Visit note: vacuum gripper for bare circuit boards

The customer rents out small robot cells to electronics shops. They want an integrated vacuum suction cup gripper that picks up bare circuit boards and other flat parts full of holes and cut-outs. Their present cups lose everything as soon as one lands on a hole.

What they need:
- Carry 1.7 kg with a holding factor of four, at -60 kPa with the whole face covered.
- With half the face over openings, carry 1 kg with a factor of two.
- Find a sealed hold on solid strips 14 mm wide, running along or across the head.
- Work from the cell's own supply: 50 l/min at -50 kPa, even with nothing on the face. It comes through one 8 mm tube, which also brings a 0.3 bar blow-off pulse.
- Working face no larger than 90 x 62 mm. Length with the hose connector up to 115 mm, depth up to 38 mm overall, mass under 300 g.

It goes on arms with an ISO 9409-1-50-4-M6 flange, 63 mm across. The customer makes a flat adapter plate to suit our head.

Rental life is rough. Renters drive the head into the work with up to 120 N, and catch the hose with about 100 N at the connector. Board dust and glass fibre get sucked in all day. Worn rubber must be renewed in ten minutes with one screwdriver, with the head still on the arm. Untrained staff will do it, so new parts must not go on the wrong way round.

We expect 1,000 heads a year. It is a middle-priced product: it has to last, but nobody will pay for show.

We have our own mills, lathes, sheet-metal and assembly benches. Outside we can use moulders for plastics and rubber, foundries, an extruder, laser and etching shops, platers, printing bureaus and the usual pneumatics and fastener dealers.

# The design

**What the boards and renters ask**

The hard cases are a full-weight lift, a board with half its area missing, an open face that drains the supply, a 120 N push and a 100 N pull on the hose connector. 1.7 kg weighs 16.7 N, so a factor of four asks for 67 N.

**1. Many small cups**

Cups of 10 mm at 11 mm pitch need a strip 10 + 11 = 21 mm wide before one is sure to land whole. The boards offer 14 mm. I choose lips of 4.8 mm, in rows 5.5 mm apart with 6 mm between cup centres.

The face has two tiles, each with seven rows of nine places. Four places take screws, which leaves 59 cups a tile and 118 in all. If each seals on 3.5 mm, the pull is 118 x 9.62 mm² x 0.06 N/mm² = 68 N.

One large tile would avoid the wider row gap at the joint, but needs a larger mould and is scrapped whole when one end wears. With two, the rows beside the joint are 7.2 mm apart, so the worst strip is 7.2 + 4.8 = 12.0 mm.

**2. A throat for every cup**

An open cup with nothing narrower than its 1.3 mm bore would draw about 13 l/min (1.33 mm² x 0.2 l/s per mm² x 60 x 0.8). Four of them would use up the supply.

A check valve in each cup would stop that, but means 118 moving parts in board dust. A fixed throat has none. At 0.2 mm across it passes 0.0314 x 0.2 x 60 x 0.8 = 0.3 l/min, so 118 open cups take 35 l/min. The price is a leak that never stops.

Throats drilled straight into the metal manifold could not be renewed when they clog. I put them in a stainless 304 foil 0.1 mm thick, cut by laser. An etched 304 screen ahead of it has 0.1 mm holes, half the throat's width.

**3. No air from cup to cup**

Each cup continues as a silicone tube through the backing, and its foot presses on the screen. Below lie a gasket, the foil and a second gasket. The gaskets are closed-cell EPDM foam, 1 mm thick and squeezed to 0.7 mm. Their holes are too fine for a steel-rule die, so they are cut by laser. The screen is etched because a weave would leak sideways.

Loose layers could go back in the wrong order, which no pin would stop, and with the foil above the screen the dust would reach the throats unfiltered. So adhesive film on the gaskets must bond all four into one pack. It isn't in the model yet, which has four loose layers. The film is to be cut with the foam, count in its 1 mm and stay (1.6 - 0.2) / 2 = 0.7 mm clear of each throat. The face toward the plate gets none, so the pack lifts off.

**4. A face that comes off from the front**

- **Tile:** silicone, 40 Shore A, compression moulded over a primed backing. The bond takes each cup's 0.58 N over some 42 mm² of cone, or 0.014 MPa.
- **Backing:** glass-filled PBT, injection moulded. It keeps its shape in the hot rubber mould. Pockets cored from below even out the walls, and the sides and cones have taper for release.
- **Spacer sleeves:** four a tile, turned from stainless 303. An M2 screw at 0.15 N m pulls about 0.15 / (0.2 x 0.002) = 375 N. The sleeve takes that to the plate, so the rubber can't be crushed. Its 4.8 mm flange holds the backing down and stays captive under the rubber.
- **Rim gap:** the backing's rim stays 0.2 mm clear of the plate, so the sleeves always seat first.
- **Key pin:** turned round and shifted 1.2 mm, a tile would meet its screw holes, but four of its seven rows would miss their air bores by 2.4 mm. An off-centre pin that reaches 3 mm into the plate stops this. It also keys the pack of layers.

**5. A two-piece manifold**

The air collects in a chamber that must be open for machining, so there is a base and a restrictor plate, both 6061-T6, milled and anodised. Die casting would save chips, but 1,000 a year does not justify the die and the sealing faces would still need milling.

The plate is 6 mm thick. Its air bores are 1.6 mm wide toward the cups and 0.6 mm at the chamber. At full width, the outermost would cut into the O-ring groove. Fourteen outlets also sit 0.4 mm inward, which leaves 0.8 mm of wall to the groove, and 0.5 mm at two corners.

The chamber is 68 x 44 x 8 mm, with a 1 mm ledge that reaches the outer outlets. Two outlets over the port have slots of their own. There is no room for screws outside the seal, so four M3 screws pass through posts in the chamber, each with its own O-ring.

**6. Hose connector and port**

A bought straight push-in fitting, R1/8 for 8 mm tube, goes into one short end, 10.5 mm off the middle. Its thread sets the base's thickness: 13 mm leaves (13 - 9.73) / 2 = 1.6 mm of metal on each side. I estimate 190 MPa there at 9 N m, against a yield of about 240. This is the tightest spot in the metal and needs a test.

A 100 N knock acts 15.5 mm from the face. On the fitting's thread root, 8.6 mm outside and 6 mm inside, 1,550 N mm gives about 33 MPa. At the hose's exit, 21.2 mm out, it is 45 MPa, against a yield of about 124 for even soft C360 brass.

**7. Robot side**

Four M4 threads on 64 x 40 mm lie 37.7 mm from the centre. With 7 mm heads they clear the 31.5 mm flange radius by 2.7 mm, so one flat adapter serves. A 20 mm recess centres the head and a 4 mm dowel hole clocks it. The knock comes 10.5 mm off the middle, so the worst-placed screw takes about 100 x 87.5 / 64 x 30.5 / 40 = 104 N.

The fitting's hexagon can stand 1.8 mm behind the back, so the adapter must end short of it.

There are no drives, wires or sensors. Valve, line filter and vacuum switch stay on the arm.

**Making**

- Milled: base, restrictor plate.
- Moulded: backing, then tile over it.
- Cut by laser: gaskets, foils, and screens from etched sheet. Every foil is flow-tested.
- Turned: spacer sleeves.
- Bought: fitting, screws, two dowels, O-rings.

**Assembly and service**

1. Lay the plate with its groove up and seat the five O-rings.
2. Press the 3 mm and 4 mm dowels into the base. Their unequal sizes let it fit one way only.
3. Lower the base on the plate and tighten the M3 screws to 0.8 N m.
4. Screw in the fitting with sealant.
5. Push four sleeves into each tile, then lay in screen, gasket, foil and gasket, and press them together. Once the gaskets have their film, they bond into the pack there, lined up by key pin and sleeves, so no jig is needed. Spare packs are bonded the same way. The gaskets' 3 mm holes grip the 3.3 mm sleeves.
6. Set both tiles on the plate and tighten eight M2 screws, with threadlocker.

To renew a tile, undo four screws from the front. The pack comes away with it and can be washed.

**Check against the brief**

- 1.7 kg at factor four: 68 / 16.7 = 4.1 by calculation, if every cup seals on 3.5 mm. The margin is thin, so to be tested.
- 1 kg with half the face open: 59 cups at -40 kPa, allowing 10 kPa for line loss, pull 22.7 N, a factor of 2.3. To be tested. At 1.7 kg the factor would be only 1.4.
- 14 mm strips: met, 12.0 mm at the joint.
- Supply: met by calculation, 35 of 50 l/min.
- Face: met, 80.2 x 55.4 mm of 90 x 62 mm.
- Length and depth: met, 101.3 of 115 mm and 33.8 of 38 mm over the fitting.
- Mass: met, about 235 of 300 g, summed from the parts' volumes.
- 120 N push: about 1 N a cup. The gaskets hold each backing up with some 260 N, so it should not sink. To be tested.
- 100 N at the connector: the fitting's thread holds a sideways knock by calculation; the port wall and the fitting's grip on the tube are to be tested.
- Dust and blow-off: to be tested with real board dust.
- Ten-minute change: to be tested. Wrong way round: met for the tile, by the key pin. Missed for the layers as modelled, since their order can be swapped; the gaskets need their film before release. Turned over or round, the pack has its hole at least 2 x 3 = 6 mm off the pin, where the play is 0.2 mm, so it won't go in.
- Flange and 8 mm tube: met, through the flat adapter.
- Price: not costed. Moulds and parts have to be priced at 1,000 a year before release.
- Life: not shown. Wear of the cups, set of the gaskets and wear of the plate's M2 threads need an endurance test.

One hazard stays open, and one limit on use. Open cups leak all the time, so an emergency stop must leave the suction on. A power cut or a torn-off hose can still drop the board, so before any head goes to a renter, the cell needs a guard that keeps people out of the load's path. That need is missed so far: the guard's place and height have to be worked out from the cell's layout and the arm's reach and speed, and the model does not have it. Plain silicone does not drain static, so this face suits bare boards and not ones with sensitive parts.

design.py (build123d, millimetres) builds the pieces and their assembly, and ends with product, the parts list, where each made piece names the folder of its shop programs. Its other words: bodies: what moves as one, the first standing still; joins: how the copies of a body hold; joints: a tree, each at 0 in the pose drawn; holds_by: the pair that keeps a setting, or hand, or load; flexible: thin and springy; stops: copies that meet at the end of a range; order: each copy with the way it comes from, and how far; show: about six seconds of the product at work; stands: false if it is held, hung or bolted down; mounted: what a wall, door or bench holds; bends: pressed aside as the other moves; part_of: the larger machine; limbs: a latch, tab or flap that bends as part of its piece; carries: the load of its use; yearly: how many are made in a year; spec: the ratings, loads, sizes and flows of such a product; tools: tool points with their payload.

FILE: design.py
"""Vacuum gripper for circuit boards: two tiles of small silicone cups on an aluminium manifold.

Air runs from each cup through a filter screen, a throat of its own in a foil, and the plate into one chamber, and leaves by the fitting.
The throats limit what open cups leak, so that the covered ones keep their vacuum.
"""
import math

from build123d import *


# Body
BODY_L, BODY_W = 80, 55
BASE_H, PLATE_T = 13, 6
CORNER, EDGE = 0.8, 0.4  # chamfers: upright corners, all other edges
MOUTH = 0.3  # lead-in of holes

# Cup pattern of one tile: rows run along Y, and every second row is shifted along itself
ROWS, CUPS_IN_ROW = 7, 9
ROW_PITCH, CUP_PITCH, STAGGER = 5.5, 6, 1.2
SCREW_ROWS, SCREW_CUPS = (1, 5), (1, 7)  # these places take a screw in place of a cup

# Cup tile, moulded over its backing
TILE_L, TILE_W, TILE_T, TILE_R, TILE_EDGE_R = 40, 55.4, 4.5, 2, 0.8
TILE_GAP = 0.2
CUP_H, LIP_D, NECK_D, CUP_BORE = 4, 4.8, 3.9, 1.3
LIP_FLAT, FLARE_H, DISH_DEPTH = 0.3, 1.2, 1.1
PAD_D, PAD_H, HEAD_SINK = 6.2, 0.8, 1.2  # each screw head lies sunk in a raised pad
SKIRT_H, SKIRT_T = 1.5, 1  # the tile caps a spigot of the backing
ROOT_D, FOOT_D = 2.6, 3.4  # each cup runs on through the backing as a cone that is bonded into its hole
FOOT_H = 0.2  # the cone's foot stands proud; the screen presses it flat, which seals each cup from the next

# Backing
BACKING_L, BACKING_W, BACKING_T, BACKING_R = 39.8, 55, 4.5, 1.9
DRAFT = 1
CORE_D, CORE_R, DECK_T = 1.6, 0.5, 2  # pockets that keep the walls even
RECESS_RIM, RECESS_PLAY = 0.9, 0.1  # seat of screen, gaskets and foil
RIM_GAP = 0.2  # the rim stands clear of the plate, so that the sleeves always seat and the screws can't bend the backing
KEY_D, KEY_OUT, KEY_HOLE_D, KEY_HOLE_DEPTH = 2.4, 3, 2.8, 3.5  # turned round, a tile stands off on this pin and can't be screwed down

# Under each backing lie screen, gasket, foil and gasket; they pull off the sleeves to be washed or renewed
SCREEN_T = 0.05  # etched sheet, holes 0.1 at 0.2 pitch: 58 to a cup, each half as wide as the throat, and no way sideways; drawn plain
FOIL_T, THROAT_D = 0.1, 0.2  # 118 throats pass 35 l/min with every cup open
SHEET_HOLE_D = 3.5  # screen and foil lie free round the sleeves
GASKET_T, GASKET_SQUEEZE = 1, 0.3  # firm closed-cell sheet, squeezed to 140 kPa, well over the vacuum; drawn free, sunk by its squeeze
GASKET_HOLE_D = 3  # grips the sleeves, and so keeps all four layers in the backing

# Tile screws (ISO 7045; 0.15 N m, with threadlocker) and the sleeves that limit their squeeze
TILE_SCREW_D, TILE_SCREW_L, TILE_SCREW_PITCH = 2, 12, 0.4
PAN_D, PAN_H = 4, 1.6
SLEEVE_D, SLEEVE_BORE, SLEEVE_PLAY, SLEEVE_CHAMFER = 3.3, 2.1, 0.1, 0.15
BACKING_PLAY = 0.4  # round each sleeve, for the scatter of the moulding
FLANGE_D, SLEEVE_SEAT = 4.8, 0.5  # the flange holds the backing down and lies captive under the pad, the foot stands in the plate
TILE_TAP_DEPTH, TILE_DRILL_DEPTH = 4.3, 4.9

# Restrictor plate: it carries the foils, and has a bore under each throat
AIR_D, OUTLET_D, OUTLET_L = 1.6, 0.6, 1.2  # wide toward the cup, narrow where it passes the O-ring and the posts
OUTLET_Y = 24.2  # no outlet stands further out: the outermost lie off their bores' axes, and leave a wall to the O-ring groove
CORD, GROOVE_W, GROOVE_DEPTH, GROOVE_LAND = 1, 1.4, 0.8, 0.8  # the outer cups leave room for a 1 mm cord
BODY_RING_ID = 78  # stretched 1.5 %, it clings to the groove's inner flank, where the vacuum draws it
FEED_W, FEED_DEPTH, FEED_L = 1.5, 0.5, 5.5  # slots that lead the bores over the port into the chamber

# Base
CHAMBER_L, CHAMBER_W, CHAMBER_DEPTH, CHAMBER_R = 68, 44, 8, 3
RIM_W, LEDGE_DEPTH, LEDGE_R = 2.2, 1, 2  # a ledge opens the outer bores to the chamber
POST_D = 6.6  # posts that carry the plate
PORT_Y, PORT_Z = -10.5, BASE_H / 2  # centred: 1.6 of wall on both sides bears the fitting at its usual 7 to 9 N m (190 MPa)
PORT_D, PORT_PITCH, PORT_DRILL = 9.728, 0.907, 8.5  # Rc1/8 to ISO 7-1, tapered 1:16 like the fitting; drawn parallel
PORT_TAP_DEPTH, PORT_DRILL_DEPTH, PORT_PAD_W = 10, 11.5, 11  # the tap's gauge plane comes to the face

# Back of the base, for the robot's adapter plate, which must end short of the fitting's hexagon
MOUNT_X, MOUNT_Y, MOUNT_BOSS_D = 64, 40, 8  # four M4, whose heads clear the 63 mm wrist flange of ISO 9409-1-50-4-M6
MOUNT_D, MOUNT_PITCH, MOUNT_TAP_DEPTH, MOUNT_DRILL_DEPTH = 4, 0.7, 8, 9.5
PILOT_D, PILOT_DEPTH = 20, 2.5  # H7 recess that centres the head on the adapter's spigot
CLOCK_D, CLOCK_DEPTH = 4, 6  # H7 hole for the adapter's ISO 2338 dowel, which clocks it

# Body screws (ISO 4762; 0.8 N m, with threadlocker), their O-rings, and dowels (ISO 2338)
BODY_SCREW_D, BODY_SCREW_L, BODY_SCREW_PITCH = 3, 14, 0.5
CAP_D, CAP_H, CAP_KEY = 5.5, 3, 2.5
CLEAR_D, COUNTERBORE_D, COUNTERBORE_DEPTH = 3.4, 6, 4
POST_RING_ID, POST_RING_SEAT = 3.5, 5.5  # the ring sits snug, and the post bears on the plate round it
DOWEL_D, KEY_DOWEL_D, DOWEL_L, DOWEL_OUT = 3, 4, 8, 3  # two diameters, so that the plate fits one way only
DOWEL_PRESS, DOWEL_SLIP, DOWEL_SLIP_DEPTH = 0.02, 0.1, 3.5  # tight in the base, free in the plate
REAM_STOCK, REAM_RUN_OUT = 0.2, 0.6
DRILL_POINT = 140

# Push-in fitting for 8 mm tube; heights from the face of the base
# Its taper thread, R1/8 to ISO 7-1, is sealed by thread sealant, and drawn parallel
TUBE_D, TUBE_PLAY = 8, 0.1
FITTING_BORE, FITTING_THREAD_L = 6, 5.5
HEX_AF, HEX_CORNERS, HEX_FROM, HEX_TO, HEX_TURN = 15, 16.6, 3.2, 12, 34
NOSE_TO, COLLAR_D, COLLAR_FROM, COLLAR_TO = 15.5, 12.6, 15, 17.2
COLLAR_SEAM = 0.3  # the groove between the body's nose and the collar
BUTTON_D, BUTTON_FROM, BUTTON_TO, STEM_D = 15.8, 19, 21.2, 10
TUBE_STOP, SOCKET_D, SOCKET_FROM = 4, 12, 6.5
LIP_SEAL_H, BACK_RING_H, GRAB_T, GRAB_TEETH, BARB = 2.5, 2.5, 0.2, 10, 0.35
GRAB_DISH, SLEEVE_NOSE = 0.6, 0.3  # the release sleeve's nose presses on the dished teeth
RELEASE_TRAVEL = BUTTON_FROM - COLLAR_TO

VACUUM, PULL_OFF, PAYLOAD = 0.6, 68, 1.7  # bar, N, kg: 118 cups sealing on 3.5 mm pull four times the payload
SET_DOWN, KNOCK = 120, 100  # N: the arm's push that squeezes the cups 0.5 mm; a hand or a snagged tube on the fitting
CUP_TILT = 5  # degrees that a cup leans to follow the work

# Levels and places
BASE_Z = HEX_CORNERS / 2 - PORT_Z  # the fitting's hexagon stands out below the back
PLATE_Z = BASE_Z + BASE_H
PLATE_TOP = PLATE_Z + PLATE_T
TILE_Z = PLATE_TOP + BACKING_T
HEAD_Z = TILE_Z + TILE_T + PAD_H - HEAD_SINK
LIP_Z = TILE_Z + TILE_T + CUP_H
BACKING_H = BACKING_T + SKIRT_H
SLEEVE_L = HEAD_Z - PLATE_TOP + SLEEVE_SEAT
FLANGE_T = SLEEVE_L - SLEEVE_SEAT - BACKING_H
FOIL_Z = GASKET_T - GASKET_SQUEEZE  # over the plate
SCREEN_Z = 2 * FOIL_Z + FOIL_T
RECESS_DEPTH = SCREEN_Z + SCREEN_T
GRAB_Z = SOCKET_FROM + LIP_SEAL_H + BACK_RING_H
BARB_Z = NOSE_TO - 1
TILE_X = [side * (TILE_L + TILE_GAP) / 2 for side in (-1, 1)]


def site(row, cup):
    """A place in the pattern, from the middle of the tile."""
    return (row - (ROWS - 1) / 2) * ROW_PITCH, (cup - (CUPS_IN_ROW - 1) / 2) * CUP_PITCH + (row % 2 - 0.5) * STAGGER


def cell(row, cup):
    """The middle between four places, of which (row, cup) is the first."""
    return (row + 1 - ROWS / 2) * ROW_PITCH, (cup + 1 - CUPS_IN_ROW / 2) * CUP_PITCH


def on_both_tiles(points):
    return [(middle + x, y) for middle in TILE_X for x, y in points]


def four(x, y):
    return [(-x, -y), (x, -y), (x, y), (-x, y)]


SCREWS = [site(row, cup) for row in SCREW_ROWS for cup in SCREW_CUPS]
CUPS = [site(row, cup) for row in range(ROWS) for cup in range(CUPS_IN_ROW) if site(row, cup) not in SCREWS]
OUTLETS = [(x, max(-OUTLET_Y, min(y, OUTLET_Y))) for x, y in CUPS]
KEY = cell(1, 4)
CELLS = [cell(row, cup) for row in range(ROWS - 1) for cup in range(CUPS_IN_ROW - 1) if cell(row, cup) != KEY]
BORES, TILE_SCREWS, KEYS = on_both_tiles(CUPS), on_both_tiles(SCREWS), on_both_tiles([KEY])
BODY_SCREWS = four(TILE_X[1] + cell(3, 6)[0], cell(3, 6)[1])
DOWELS = {d: (0, site(0, cup)[1] + CUP_PITCH / 2) for d, cup in ((DOWEL_D, 1), (KEY_DOWEL_D, 6))}
POSTS = [*BODY_SCREWS, *DOWELS.values()]
MOUNTS, CLOCK = four(MOUNT_X / 2, MOUNT_Y / 2), (-MOUNT_X / 2, 0)
FEEDS = [(x + FEED_W / 3 - FEED_L / 2, y) for x, y in BORES if x > CHAMBER_L / 2 and abs(y - PORT_Y) < PORT_PAD_W / 2]
PORT_PLANE = Plane((BODY_L / 2, PORT_Y, PORT_Z), x_dir=(0, 1, 0), z_dir=(1, 0, 0))
STANDING = (Align.CENTER, Align.CENTER, Align.MIN)
HANGING = (Align.CENTER, Align.CENTER, Align.MAX)


def point_length(d):
    return d / 2 / math.tan(math.radians(DRILL_POINT / 2))


def turned(*profile):
    """A solid of revolution about Z from (radius, z) corners."""
    with BuildPart() as solid:
        with BuildSketch(Plane.XZ):
            Polygon(*profile, align=None)
        revolve(axis=Axis.Z)
    return solid.part


def drilled(d, depth, seat_d, seat_depth, mouth=0):
    """The room of a blind hole under z = 0: a drill's shank and point, a tapped or reamed length and a lead-in."""
    r = seat_d / 2
    top = [(r + mouth, 0), (r, -mouth)] if mouth else [(r, 0)]
    return turned((0, 0), *top, (r, -seat_depth), (d / 2, -seat_depth), (d / 2, -depth), (0, -depth - point_length(d)))


def reamed(d, depth, over=0):
    """The room of a blind hole for a dowel, reamed so much over its size."""
    return drilled(d - REAM_STOCK, depth + REAM_RUN_OUT, d + over, depth, MOUTH)


def body_outline():
    with BuildSketch() as outline:
        Rectangle(BODY_L, BODY_W)
        chamfer(outline.vertices(), CORNER)
    return outline.sketch


def ledge_outline():
    """The shallow step inside the rim; a pad stays over the port."""
    with BuildSketch() as ledge:
        Rectangle(BODY_L - 2 * RIM_W, BODY_W - 2 * RIM_W)
        with Locations((BODY_L / 2, PORT_Y)):
            Rectangle(BODY_L - CHAMBER_L, PORT_PAD_W, mode=Mode.SUBTRACT)
        fillet(ledge.vertices().filter_by(lambda v: v.X > CHAMBER_L / 2 + 1 or v.X < 0), LEDGE_R)
        with Locations(*POSTS):
            Circle(POST_D / 2, mode=Mode.SUBTRACT)
    return ledge.sketch


def chamber_outline():
    with BuildSketch() as chamber:
        Rectangle(CHAMBER_L, CHAMBER_W)
        with Locations(*MOUNTS, CLOCK):
            Circle(MOUNT_BOSS_D / 2, mode=Mode.SUBTRACT)
        fillet(chamber.vertices().filter_by(lambda v: abs(v.Y) > CHAMBER_W / 2 - 0.1 or abs(v.X) > CHAMBER_L / 2 - 0.1), CHAMBER_R)
        with Locations(*POSTS):
            Circle(POST_D / 2, mode=Mode.SUBTRACT)
    return chamber.sketch


def seal_outline(inset):
    """A line that runs round the body so far inside its sides."""
    with BuildSketch() as line:
        RectangleRounded(BODY_L - 2 * inset, BODY_W - 2 * inset, LEDGE_R + RIM_W - inset)
    return line.sketch


def make_base():
    mount_hole = drilled(MOUNT_D - MOUNT_PITCH, MOUNT_DRILL_DEPTH, MOUNT_D, MOUNT_TAP_DEPTH, MOUTH)
    dowel_holes = {place: reamed(d, DOWEL_L - DOWEL_OUT, -DOWEL_PRESS) for d, place in DOWELS.items()}
    clock_hole = reamed(CLOCK_D, CLOCK_DEPTH)
    pilot = turned((0, 0), (PILOT_D / 2 + MOUTH, 0), (PILOT_D / 2, MOUTH), (PILOT_D / 2, PILOT_DEPTH), (0, PILOT_DEPTH))
    port = drilled(PORT_DRILL, PORT_DRILL_DEPTH, PORT_D, PORT_TAP_DEPTH, MOUTH)
    top = Plane.XY.offset(BASE_H)
    with BuildPart() as base:
        extrude(body_outline(), BASE_H)
        chamfer(base.edges().group_by(Axis.Z)[0] + base.edges().group_by(Axis.Z)[-1], EDGE)
        extrude(top * ledge_outline(), -LEDGE_DEPTH, mode=Mode.SUBTRACT)
        extrude(top * chamber_outline(), -CHAMBER_DEPTH, mode=Mode.SUBTRACT)
        with Locations(*[Location(p, (180, 0, 0)) for p in BODY_SCREWS]):
            CounterBoreHole(CLEAR_D / 2, COUNTERBORE_D / 2, COUNTERBORE_DEPTH)
            Cone(COUNTERBORE_D / 2, COUNTERBORE_D / 2 + MOUTH, MOUTH, align=HANGING, mode=Mode.SUBTRACT)
        with Locations(*[Location(p, (180, 0, 0)) for p in MOUNTS]):
            add(mount_hole, mode=Mode.SUBTRACT)
        add(pilot, mode=Mode.SUBTRACT)
        with Locations(Location(CLOCK, (180, 0, 0))):
            add(clock_hole, mode=Mode.SUBTRACT)
        for place, hole in dowel_holes.items():
            with Locations(top), Locations(place):
                add(hole, mode=Mode.SUBTRACT)
        with Locations(PORT_PLANE):
            add(port, mode=Mode.SUBTRACT)
    return base.part


def make_plate():
    bore_end = OUTLET_L + point_length(AIR_D - OUTLET_D)
    bore = turned((0, bore_end - point_length(AIR_D)), (AIR_D / 2, bore_end), (AIR_D / 2, PLATE_T), (0, PLATE_T))
    tile_hole = drilled(TILE_SCREW_D - TILE_SCREW_PITCH, TILE_DRILL_DEPTH, TILE_SCREW_D, TILE_TAP_DEPTH)
    key_hole = drilled(KEY_HOLE_D, KEY_HOLE_DEPTH, KEY_HOLE_D, KEY_HOLE_DEPTH / 2, MOUTH)
    dowel_holes = {place: reamed(d, DOWEL_SLIP_DEPTH, DOWEL_SLIP) for d, place in DOWELS.items()}
    with BuildPart() as plate:
        extrude(body_outline(), PLATE_T)
        chamfer(plate.edges().group_by(Axis.Z)[0] + plate.edges().group_by(Axis.Z)[-1], EDGE)
        with BuildSketch():
            add(seal_outline(GROOVE_LAND))
            add(seal_outline(GROOVE_LAND + GROOVE_W), mode=Mode.SUBTRACT)
            with Locations(*BODY_SCREWS):
                Circle(POST_RING_SEAT / 2)
        extrude(amount=GROOVE_DEPTH, mode=Mode.SUBTRACT)
        with BuildSketch(), Locations(*FEEDS):
            SlotOverall(FEED_L, FEED_W)
        extrude(amount=FEED_DEPTH, mode=Mode.SUBTRACT)
        with Locations(*BODY_SCREWS):
            Hole(BODY_SCREW_D / 2)
        for place, hole in dowel_holes.items():
            with Locations(Location(place, (180, 0, 0))):
                add(hole, mode=Mode.SUBTRACT)
        with Locations((0, 0, PLATE_T)), Locations(*KEYS):
            add(key_hole, mode=Mode.SUBTRACT)
        with Locations((0, 0, PLATE_T)), Locations(*TILE_SCREWS):
            add(tile_hole, mode=Mode.SUBTRACT)
            Cylinder((SLEEVE_D + SLEEVE_PLAY) / 2, SLEEVE_SEAT, align=HANGING, mode=Mode.SUBTRACT)
        with Locations(*BORES):
            add(bore, mode=Mode.SUBTRACT)
        with Locations(*on_both_tiles(OUTLETS)):
            Cylinder(OUTLET_D / 2, bore_end, align=STANDING, mode=Mode.SUBTRACT)
    return plate.part


def spigot_outline():
    with BuildSketch() as spigot:
        RectangleRounded(TILE_L - 2 * SKIRT_T, TILE_W - 2 * SKIRT_T, TILE_R - SKIRT_T)
    return spigot.sketch


def recess_outline(play=0):
    with BuildSketch() as recess:
        inset = RECESS_RIM + play
        RectangleRounded(BACKING_L - 2 * inset, BACKING_W - 2 * inset, BACKING_R - inset)
    return recess.sketch


def backing_blank():
    """The backing's outer form, before its pockets and holes; it narrows downward, and so wedges into the tile's mould."""
    root, tip = KEY_D / 2, KEY_D / 2 - (RECESS_DEPTH + KEY_OUT) * math.tan(math.radians(DRAFT))
    key = turned((0, RECESS_DEPTH), (root, RECESS_DEPTH), (tip, MOUTH - KEY_OUT), (tip - MOUTH, -KEY_OUT), (0, -KEY_OUT))
    shoulder = Plane.XY.offset(BACKING_T)
    with BuildPart() as blank:
        with BuildSketch(shoulder):
            RectangleRounded(BACKING_L, BACKING_W, BACKING_R)
        extrude(amount=RIM_GAP - BACKING_T, taper=DRAFT)
        extrude(shoulder * spigot_outline(), SKIRT_H, taper=DRAFT)
        extrude(recess_outline(), RECESS_DEPTH, mode=Mode.SUBTRACT)
        with Locations(KEY):
            add(key)
    return blank.part


def core_pocket():
    depth = BACKING_H - DECK_T - RECESS_DEPTH
    with BuildPart() as pocket:
        Cone(CORE_D / 2, CORE_D / 2 - depth * math.tan(math.radians(DRAFT)), depth, align=STANDING)
        fillet(pocket.edges().sort_by(Axis.Z)[-1], CORE_R)
    return pocket.part


def make_backing():
    blank, pocket = backing_blank(), core_pocket()
    with BuildPart() as backing:
        add(blank)
        with Locations((0, 0, RECESS_DEPTH)):
            with Locations(*CELLS):
                add(pocket, mode=Mode.SUBTRACT)
            with Locations(*CUPS):
                Cone(FOOT_D / 2, ROOT_D / 2, BACKING_H - RECESS_DEPTH, align=STANDING, mode=Mode.SUBTRACT)
        with Locations(*SCREWS):
            Hole((SLEEVE_D + BACKING_PLAY) / 2)
    return backing.part


def layer(thickness, sleeve_hole_d, air_hole_d=None):
    """A sheet that lies in the backing's recess; the key pin lets it in one way only."""
    with BuildPart() as sheet:
        with BuildSketch():
            add(recess_outline(RECESS_PLAY))
            with Locations(*SCREWS):
                Circle(sleeve_hole_d / 2, mode=Mode.SUBTRACT)
            with Locations(KEY):
                Circle(KEY_HOLE_D / 2, mode=Mode.SUBTRACT)
            if air_hole_d:
                with Locations(*CUPS):
                    Circle(air_hole_d / 2, mode=Mode.SUBTRACT)
        extrude(amount=thickness)
    return sheet.part


def make_gasket():
    return layer(GASKET_T, GASKET_HOLE_D, AIR_D)


def make_foil():
    return layer(FOIL_T, SHEET_HOLE_D, THROAT_D)


def make_screen():
    """Air passes its etched holes, which aren't drawn."""
    return layer(SCREEN_T, SHEET_HOLE_D)


def make_cup():
    """One cup, standing on z = 0."""
    lip, neck = LIP_D / 2, NECK_D / 2
    with BuildPart() as cup:
        with BuildSketch(Plane.XZ):
            with BuildLine():
                stem = Polyline((lip, CUP_H - LIP_FLAT), (lip, CUP_H), (lip - LIP_FLAT, CUP_H), (CUP_BORE / 2, CUP_H - DISH_DEPTH),
                                (CUP_BORE / 2, 0), (neck, 0), (neck, CUP_H - FLARE_H))
                TangentArc(stem @ 1, stem @ 0, tangent=(0, 1))
            make_face()
        revolve(axis=Axis.Z)
    return cup.part


def cup_root():
    """The hollow cone of silicone that fills the backing's hole under a cup, with its sealing foot."""
    floor = RECESS_DEPTH - BACKING_T
    return turned((CUP_BORE / 2, SKIRT_H), (ROOT_D / 2, SKIRT_H), (FOOT_D / 2, floor), (FOOT_D / 2 - FOOT_H, floor - FOOT_H), (AIR_D / 2, floor - FOOT_H))


def make_tile():
    cup, root = make_cup(), cup_root()
    with BuildPart() as tile:
        with BuildSketch():
            RectangleRounded(TILE_L, TILE_W, TILE_R)
        extrude(amount=TILE_T)
        fillet(tile.edges().group_by(Axis.Z)[-1], TILE_EDGE_R)
        extrude(spigot_outline(), SKIRT_H, taper=DRAFT, mode=Mode.SUBTRACT)
        with Locations((0, 0, TILE_T)), Locations(*CUPS):
            Hole(CUP_BORE / 2)
            add(cup)
        with Locations(*CUPS):
            add(root)
        with Locations((0, 0, TILE_T)), Locations(*SCREWS):
            Cone(PAD_D / 2, PAD_D / 2 - PAD_H / 4, PAD_H, align=STANDING)
            Hole(PAN_D / 2)
        with Locations((0, 0, SKIRT_H)), Locations(*SCREWS):
            Cylinder(FLANGE_D / 2, FLANGE_T, align=STANDING, mode=Mode.SUBTRACT)
    return tile.part


def make_sleeve():
    with BuildPart() as sleeve:
        Cylinder(SLEEVE_D / 2, SLEEVE_L, align=STANDING)
        with Locations((0, 0, SLEEVE_L)):
            Cylinder(FLANGE_D / 2, FLANGE_T, align=HANGING)
        rims = sleeve.edges().filter_by(GeomType.CIRCLE).sort_by(Axis.Z)
        chamfer([rims[0], rims[-1]], SLEEVE_CHAMFER)
        Hole(SLEEVE_BORE / 2)
    return sleeve.part


def make_tile_screw():
    r = TILE_SCREW_D / 2
    with BuildPart() as screw:
        with BuildSketch(Plane.XZ):
            with BuildLine():
                shank = Polyline((0.3 * PAN_D, PAN_H), (0, PAN_H), (0, -TILE_SCREW_L), (0.75 * r, -TILE_SCREW_L), (r, 0.25 * r - TILE_SCREW_L),
                                 (r, 0), (PAN_D / 2, 0), (PAN_D / 2, 0.45 * PAN_H))
                TangentArc(shank @ 1, shank @ 0, tangent=(0, 1))
            make_face()
        revolve(axis=Axis.Z)
        for plane in (Plane.XZ, Plane.YZ):  # cross recess
            with BuildSketch(plane):
                Polygon((-1.1 * r, PAN_H), (-0.3 * r, 0.3), (0.3 * r, 0.3), (1.1 * r, PAN_H), align=None)
            extrude(amount=0.25 * r, both=True, mode=Mode.SUBTRACT)
    return screw.part


def make_body_screw():
    with BuildPart() as screw:
        Cylinder(CAP_D / 2, CAP_H, align=STANDING)
        Cylinder(BODY_SCREW_D / 2, BODY_SCREW_L, align=HANGING)
        rims = screw.edges().filter_by(GeomType.CIRCLE).sort_by(Axis.Z)
        chamfer([rims[0], rims[-1]], 0.1 * BODY_SCREW_D)
        with BuildSketch(Plane.XY.offset(CAP_H)):
            RegularPolygon(CAP_KEY / 2, 6, major_radius=False)
        extrude(amount=-0.55 * CAP_H, mode=Mode.SUBTRACT)
    return screw.part


def make_dowel(d=DOWEL_D):
    with BuildPart() as dowel:
        Cylinder(d / 2, DOWEL_L, align=STANDING)
        chamfer(dowel.edges().filter_by(GeomType.CIRCLE), 0.1 * d)
    return dowel.part


def make_key_dowel():
    return make_dowel(KEY_DOWEL_D)


def make_body_seal():
    """An O-ring as it lies in the plate's groove."""
    path = seal_outline(GROOVE_LAND + GROOVE_W - CORD / 2).wire()
    with BuildPart() as ring:
        with BuildSketch(Plane(path @ 0, z_dir=path % 0)):
            Circle(CORD / 2)
        sweep(path=path)
    return ring.part


def make_post_seal():
    with BuildPart() as ring:
        Torus((POST_RING_ID + CORD) / 2, CORD / 2)
    return ring.part


def make_fitting_body():
    neck, flat, corner, tube = PORT_D / 2, HEX_AF / 2, HEX_CORNERS / 2, TUBE_D / 2 + TUBE_PLAY
    seam = COLLAR_D / 2 + COLLAR_SEAM
    with BuildPart() as body:
        with BuildSketch(Plane.XZ):
            with BuildLine():
                wall = Polyline((seam, NOSE_TO), (seam, COLLAR_FROM), (SOCKET_D / 2, COLLAR_FROM), (SOCKET_D / 2, SOCKET_FROM), (tube, SOCKET_FROM), (tube, TUBE_STOP),
                                (FITTING_BORE / 2, TUBE_STOP), (FITTING_BORE / 2, -FITTING_THREAD_L), (neck - 0.6, -FITTING_THREAD_L),
                                (neck, 0.6 - FITTING_THREAD_L), (neck, HEX_FROM), (flat - 0.2, HEX_FROM), (corner, HEX_FROM + 0.6),
                                (corner, HEX_TO - 0.6), (flat - 0.1, HEX_TO), (flat - 0.1, HEX_TO + 1.5))
                TangentArc(wall @ 1, wall @ 0, tangent=(0, 1))
            make_face()
        revolve(axis=Axis.Z)
        with BuildSketch():
            RegularPolygon(flat, 6, major_radius=False, rotation=HEX_TURN)
        extrude(amount=NOSE_TO, both=True, mode=Mode.INTERSECT)
    return body.part


def make_fitting_collar():
    """Pressed into the body; its inner shoulder keeps the release sleeve in."""
    guide, foot = STEM_D / 2 + 0.05, GRAB_Z + GRAB_T
    return turned((guide + BARB, foot), (SOCKET_D / 2, foot), (SOCKET_D / 2, COLLAR_FROM), (COLLAR_D / 2, COLLAR_FROM), (COLLAR_D / 2, COLLAR_TO - 0.3),
                  (COLLAR_D / 2 - 0.3, COLLAR_TO), (guide, COLLAR_TO), (guide, BARB_Z), (guide + BARB, BARB_Z))


def make_release_sleeve():
    tube, stem, nose = TUBE_D / 2 + TUBE_PLAY, STEM_D / 2, GRAB_Z - SLEEVE_NOSE
    with BuildPart() as sleeve:
        with BuildSketch(Plane.XZ) as section:
            Polygon((tube, nose), (tube + 0.2, nose), (stem, BARB_Z - 1.2), (stem + BARB, BARB_Z - 0.4), (stem + BARB, BARB_Z), (stem, BARB_Z), (stem, BUTTON_FROM),
                    (BUTTON_D / 2, BUTTON_FROM), (BUTTON_D / 2, BUTTON_TO), (tube + 0.4, BUTTON_TO), (tube, BUTTON_TO - 0.8), align=None)
            fillet(section.vertices().group_by(Axis.X)[-1], 0.3)
        revolve(axis=Axis.Z)
    return sleeve.part


def make_grab_ring():
    """Its teeth bite the tube, and spring the release sleeve back."""
    root, tip, top = STEM_D / 2 + 0.2, TUBE_D / 2 - 0.2, GRAB_Z + GRAB_T
    disc = turned((tip, GRAB_Z - GRAB_DISH), (root, GRAB_Z), (SOCKET_D / 2, GRAB_Z), (SOCKET_D / 2, top), (root, top), (tip, top - GRAB_DISH))
    with BuildPart() as ring:
        add(disc)
        with Locations((0, 0, GRAB_Z)), PolarLocations(root - 1, GRAB_TEETH):
            Box(2, 0.5, 2, mode=Mode.SUBTRACT)
    return ring.part


def make_back_ring():
    """Keeps the tube seal in, and leaves room for the teeth to open."""
    tube, stem, foot = TUBE_D / 2 + TUBE_PLAY, STEM_D / 2, SOCKET_FROM + LIP_SEAL_H
    return turned((tube, foot), (SOCKET_D / 2, foot), (SOCKET_D / 2, GRAB_Z), (stem + 0.3, GRAB_Z), (stem - 0.4, foot + 0.2), (tube, foot + 0.2))


def make_tube_seal():
    """Its lip is narrower than the tube."""
    tube, foot, top = TUBE_D / 2, SOCKET_FROM, SOCKET_FROM + LIP_SEAL_H
    return turned((tube + 0.6, foot), (SOCKET_D / 2, foot), (SOCKET_D / 2, top), (tube + 0.3, top),
                  (tube - 0.3, foot + 0.7), (tube - 0.1, foot + 0.4), (tube + 0.6, foot + 1))


if __name__ == "__main__":
    tile, backing, gasket, sleeve = make_tile(), make_backing(), make_gasket(), make_sleeve()
    screen, foil = make_screen(), make_foil()
    tile_screw, body_screw, post_seal = make_tile_screw(), make_body_screw(), make_post_seal()
    dowel_z = PLATE_Z + DOWEL_OUT - DOWEL_L
    ring_z = PLATE_Z + GROOVE_DEPTH - CORD / 2  # squeezed 20 %
    port = Location((0, 0, BASE_Z)) * PORT_PLANE.location
    assembly = Compound(children=[
        Location((0, 0, BASE_Z)) * make_base(),  # Base-1
        Location((0, 0, PLATE_Z)) * make_plate(),  # Restrictor plate-1
        Location((0, 0, ring_z)) * make_body_seal(),  # Body seal-1
        *[Location((x, y, ring_z)) * post_seal for x, y in BODY_SCREWS],  # Post seal
        Location((*DOWELS[DOWEL_D], dowel_z)) * make_dowel(),  # Dowel-1
        Location((*DOWELS[KEY_DOWEL_D], dowel_z)) * make_key_dowel(),  # Key dowel-1
        *[Location((x, y, BASE_Z + COUNTERBORE_DEPTH), (180, 0, 0)) * body_screw for x, y in BODY_SCREWS],  # Body screw
        *[Location((x, 0, PLATE_TOP + z - GASKET_T)) * gasket for z in (FOIL_Z, SCREEN_Z) for x in TILE_X],  # Gasket
        *[Location((x, 0, PLATE_TOP + FOIL_Z)) * foil for x in TILE_X],  # Throat foil
        *[Location((x, 0, PLATE_TOP + SCREEN_Z)) * screen for x in TILE_X],  # Filter screen
        *[Location((x, 0, PLATE_TOP)) * backing for x in TILE_X],  # Backing
        *[Location((x, y, PLATE_TOP - SLEEVE_SEAT)) * sleeve for x, y in TILE_SCREWS],  # Spacer sleeve
        *[Location((x, 0, TILE_Z)) * tile for x in TILE_X],  # Cup tile
        *[Location((x, y, HEAD_Z)) * tile_screw for x, y in TILE_SCREWS],  # Tile screw
        port * make_fitting_body(),  # Fitting body-1
        port * make_tube_seal(),  # Tube seal-1
        port * make_back_ring(),  # Back ring-1
        port * make_grab_ring(),  # Grab ring-1
        port * make_fitting_collar(),  # Fitting collar-1
        port * make_release_sleeve(),  # Release sleeve-1
    ])


def copies(name, count, first=1):
    return [f"{name}-{k}" for k in range(first, first + count)]


def thread(d, pitch, start, end, male=False):
    return {"male": male, "d": d, "pitch": pitch, "from": list(start), "to": list(end)}


def tile_module(k):
    """Tile k is moulded on its backing, and then takes its sleeves and layers; the module is changed as one, from the front."""
    return {"group": f"tile {k}", "steps": [
        {"put": [f"Backing-{k}"]},
        {"put": [f"Cup tile-{k}"], "from": [0, 0, 1], "travel": 12},  # in the mould
        {"put": copies("Spacer sleeve", 4, 4 * k - 3), "from": [0, 0, 1], "travel": 15},
        *[{"put": [sheet], "from": [0, 0, -1], "travel": 10} for sheet in (f"Filter screen-{k}", f"Gasket-{k + 2}", f"Throat foil-{k}", f"Gasket-{k}")]]}


def cup_limb(k, row, cup):
    """A cup leans both ways on its neck: about Y at one end of its row, about X at the other."""
    (x, y), root, half = site(row, cup), TILE_T + PAD_H + 0.1, LIP_D / 2 + 0.1
    return {"name": f"tile {k} row {row + 1} cup {cup + 1}", "of": f"Cup tile-{k}", "axis": [1, 0, 0] if cup else [0, 1, 0], "range": [-CUP_TILT, CUP_TILT],
            "box": [[x - half, y - half, root], [x + half, y + half, TILE_T + CUP_H + 1]], "at": [TILE_X[k - 1] + x, y, TILE_Z + root]}


def lean(angle):
    return {limb["name"]: angle for limb in CORNER_CUPS}


CORNER_CUPS = [cup_limb(k, row, cup) for k in (1, 2) for row in (0, ROWS - 1) for cup in (0, CUPS_IN_ROW - 1)]
DOWEL_PINS = ["Dowel-1", "Key dowel-1"]
FITTING = "straight push-in fitting R1/8 for 8 mm tube"
FITTING_PARTS = ["Fitting body-1", "Tube seal-1", "Back ring-1", "Grab ring-1", "Fitting collar-1", "Release sleeve-1"]

product = {
    "name": "Tiled miniature-cup vacuum gripper",
    "yearly": 1000,
    "part_of": "robot arm",
    "stands": False,
    "mounted": ["Base-1"],
    "pieces": {
        "Base": {"folder": "base", "material": "aluminium 6061-T6", "finish": "anodised aluminium", "threads": [
            thread(PORT_D, PORT_PITCH, (BODY_L / 2, PORT_Y, PORT_Z), (CHAMBER_L / 2, PORT_Y, PORT_Z)),
            *[thread(MOUNT_D, MOUNT_PITCH, (x, y, 0), (x, y, MOUNT_TAP_DEPTH)) for x, y in MOUNTS]]},
        "Restrictor plate": {"folder": "restrictor_plate", "material": "aluminium 6061-T6", "finish": "anodised aluminium"},
        "Backing": {"folder": "backing", "material": "PBT-GF30", "finish": "black plastic"},
        "Cup tile": {"folder": "cup_tile", "material": "silicone", "finish": "#0080ee rubber"},  # 40 Shore A
        "Gasket": {"folder": "gasket", "material": "foam", "finish": "black foam"},  # closed-cell EPDM, ASTM D1056 2A5
        "Throat foil": {"folder": "throat_foil", "material": "stainless steel 304", "finish": "stainless steel"},
        "Filter screen": {"folder": "filter_screen", "material": "stainless steel 304", "finish": "stainless steel"},  # etched filter sheet, 23 % open
        "Spacer sleeve": {"folder": "spacer_sleeve", "material": "stainless steel 303", "finish": "stainless steel"},
        "Tile screw": {"bought": f"ISO7045 M{TILE_SCREW_D}x{TILE_SCREW_L}", "finish": "stainless steel"},
        "Body screw": {"bought": f"ISO4762 M{BODY_SCREW_D}x{BODY_SCREW_L}", "finish": "stainless steel"},
        "Dowel": {"bought": f"ISO2338 {DOWEL_D}x{DOWEL_L}", "finish": "stainless steel"},
        "Key dowel": {"bought": f"ISO2338 {KEY_DOWEL_D}x{DOWEL_L}", "finish": "stainless steel"},
        "Post seal": {"bought": f"ORING {POST_RING_ID}x{CORD}", "material": "rubber NBR"},
        "Body seal": {"bought": f"O-ring NBR 70, bore {BODY_RING_ID}, cord {CORD}", "material": "rubber NBR", "finish": "black rubber", "grams": 0.25},
        "Fitting body": {"bought": FITTING, "material": "brass C360", "finish": "nickel", "grams": 13,
                         "threads": [thread(PORT_D, PORT_PITCH, (0, 0, 1), (0, 0, -FITTING_THREAD_L), male=True)]},
        "Fitting collar": {"bought": FITTING, "material": "brass C360", "finish": "nickel", "grams": 1.5},
        "Release sleeve": {"bought": FITTING, "material": "acetal (POM)", "finish": "black plastic", "grams": 0.7},
        "Grab ring": {"bought": FITTING, "material": "stainless spring steel 301", "finish": "stainless steel", "grams": 0.1, "flexible": True},
        "Back ring": {"bought": FITTING, "material": "acetal (POM)", "finish": "white plastic", "grams": 0.1},
        "Tube seal": {"bought": FITTING, "material": "rubber NBR", "finish": "black rubber", "grams": 0.2},
    },
    "bodies": {"head": ["Base-1"], "release": ["Release sleeve-1"]},
    "joins": [*[[pin, "Base-1", "press"] for pin in DOWEL_PINS],
              *[[f"Cup tile-{k}", f"Backing-{k}", "overmould"] for k in (1, 2)],  # on silicone primer: the tile bonds to deck, spigot and cones as it cures
              ["Fitting collar-1", "Fitting body-1", "press"]],
    "joints": [{"name": "release", "type": "slide", "on": "head", "moves": "release", "at": [BODY_L / 2 + COLLAR_TO, PORT_Y, BASE_Z + PORT_Z],
                "axis": [-1, 0, 0], "range": [0, RELEASE_TRAVEL], "holds_by": ["Grab ring-1", "Release sleeve-1"]}],
    "stops": [{"joint": "release", "at": at, "between": ["Release sleeve-1", "Fitting collar-1"]} for at in (0, RELEASE_TRAVEL)],
    "bends": [["Grab ring-1", "Release sleeve-1"]],
    "limbs": CORNER_CUPS,
    # No drives, wires or boards. Supply: vacuum through the 8 mm tube from a valve on the arm, 50 l/min at -50 kPa.
    # A blow-off pulse of 0.3 bar lets go, and clears the screens at every cycle.
    "tools": [{"on": "Cup tile-2", "at": [0, 0, LIP_Z], "payload_kg": PAYLOAD}],
    "order": [
        {"put": ["Restrictor plate-1"]},
        {"put": ["Body seal-1", *copies("Post seal", 4)], "from": [0, 0, -1], "travel": 10},
        {"group": "base", "steps": [{"put": ["Base-1"]}, {"put": DOWEL_PINS, "from": [0, 0, 1], "travel": 10}]},
        {"put": ["@base"], "from": [0, 0, -1], "travel": 15},
        {"put": copies("Body screw", 4), "from": [0, 0, -1], "travel": 22},
        {"put": FITTING_PARTS, "from": [1, 0, 0], "travel": 12},
        tile_module(1), {"put": ["@tile 1"], "from": [0, 0, 1], "travel": 20},
        tile_module(2), {"put": ["@tile 2"], "from": [0, 0, 1], "travel": 20},
        {"put": copies("Tile screw", 8), "from": [0, 0, 1], "travel": 20},
    ],
    "show": [{"move": {"release": RELEASE_TRAVEL}, "seconds": 1}, {"move": {"release": 0}, "seconds": 1},
             *[{"move": lean(angle), "seconds": 1} for angle in (CUP_TILT, 0, -CUP_TILT, 0)]],
    "carries": [{"on": copies("Cup tile", 2), "newtons": round(PAYLOAD * 9.81), "way": [0, 0, 1]}],
    "spec": {"grams": 215,
             "loads": [*[{"on": tile, "newtons": newtons / 2, "way": [0, 0, way]} for tile in copies("Cup tile", 2) for newtons, way in ((PULL_OFF, 1), (SET_DOWN, -1))],
                       {"on": "Fitting body-1", "newtons": KNOCK, "way": [0, 0, 1], "at": [BODY_L / 2 + NOSE_TO, PORT_Y, BASE_Z + PORT_Z]}],
             "mates": [["Base-1", "Rc1/8"], ["Base-1", "M4"]],
             "flows": [{"of": "air", "bar": -VACUUM, "in": [TILE_X[1] + site(3, 4)[0], site(3, 4)[1], LIP_Z - DISH_DEPTH - 0.5],
                        "out": [BODY_L / 2 + BUTTON_FROM, PORT_Y, BASE_Z + PORT_Z], "bore": THROAT_D}]},
}
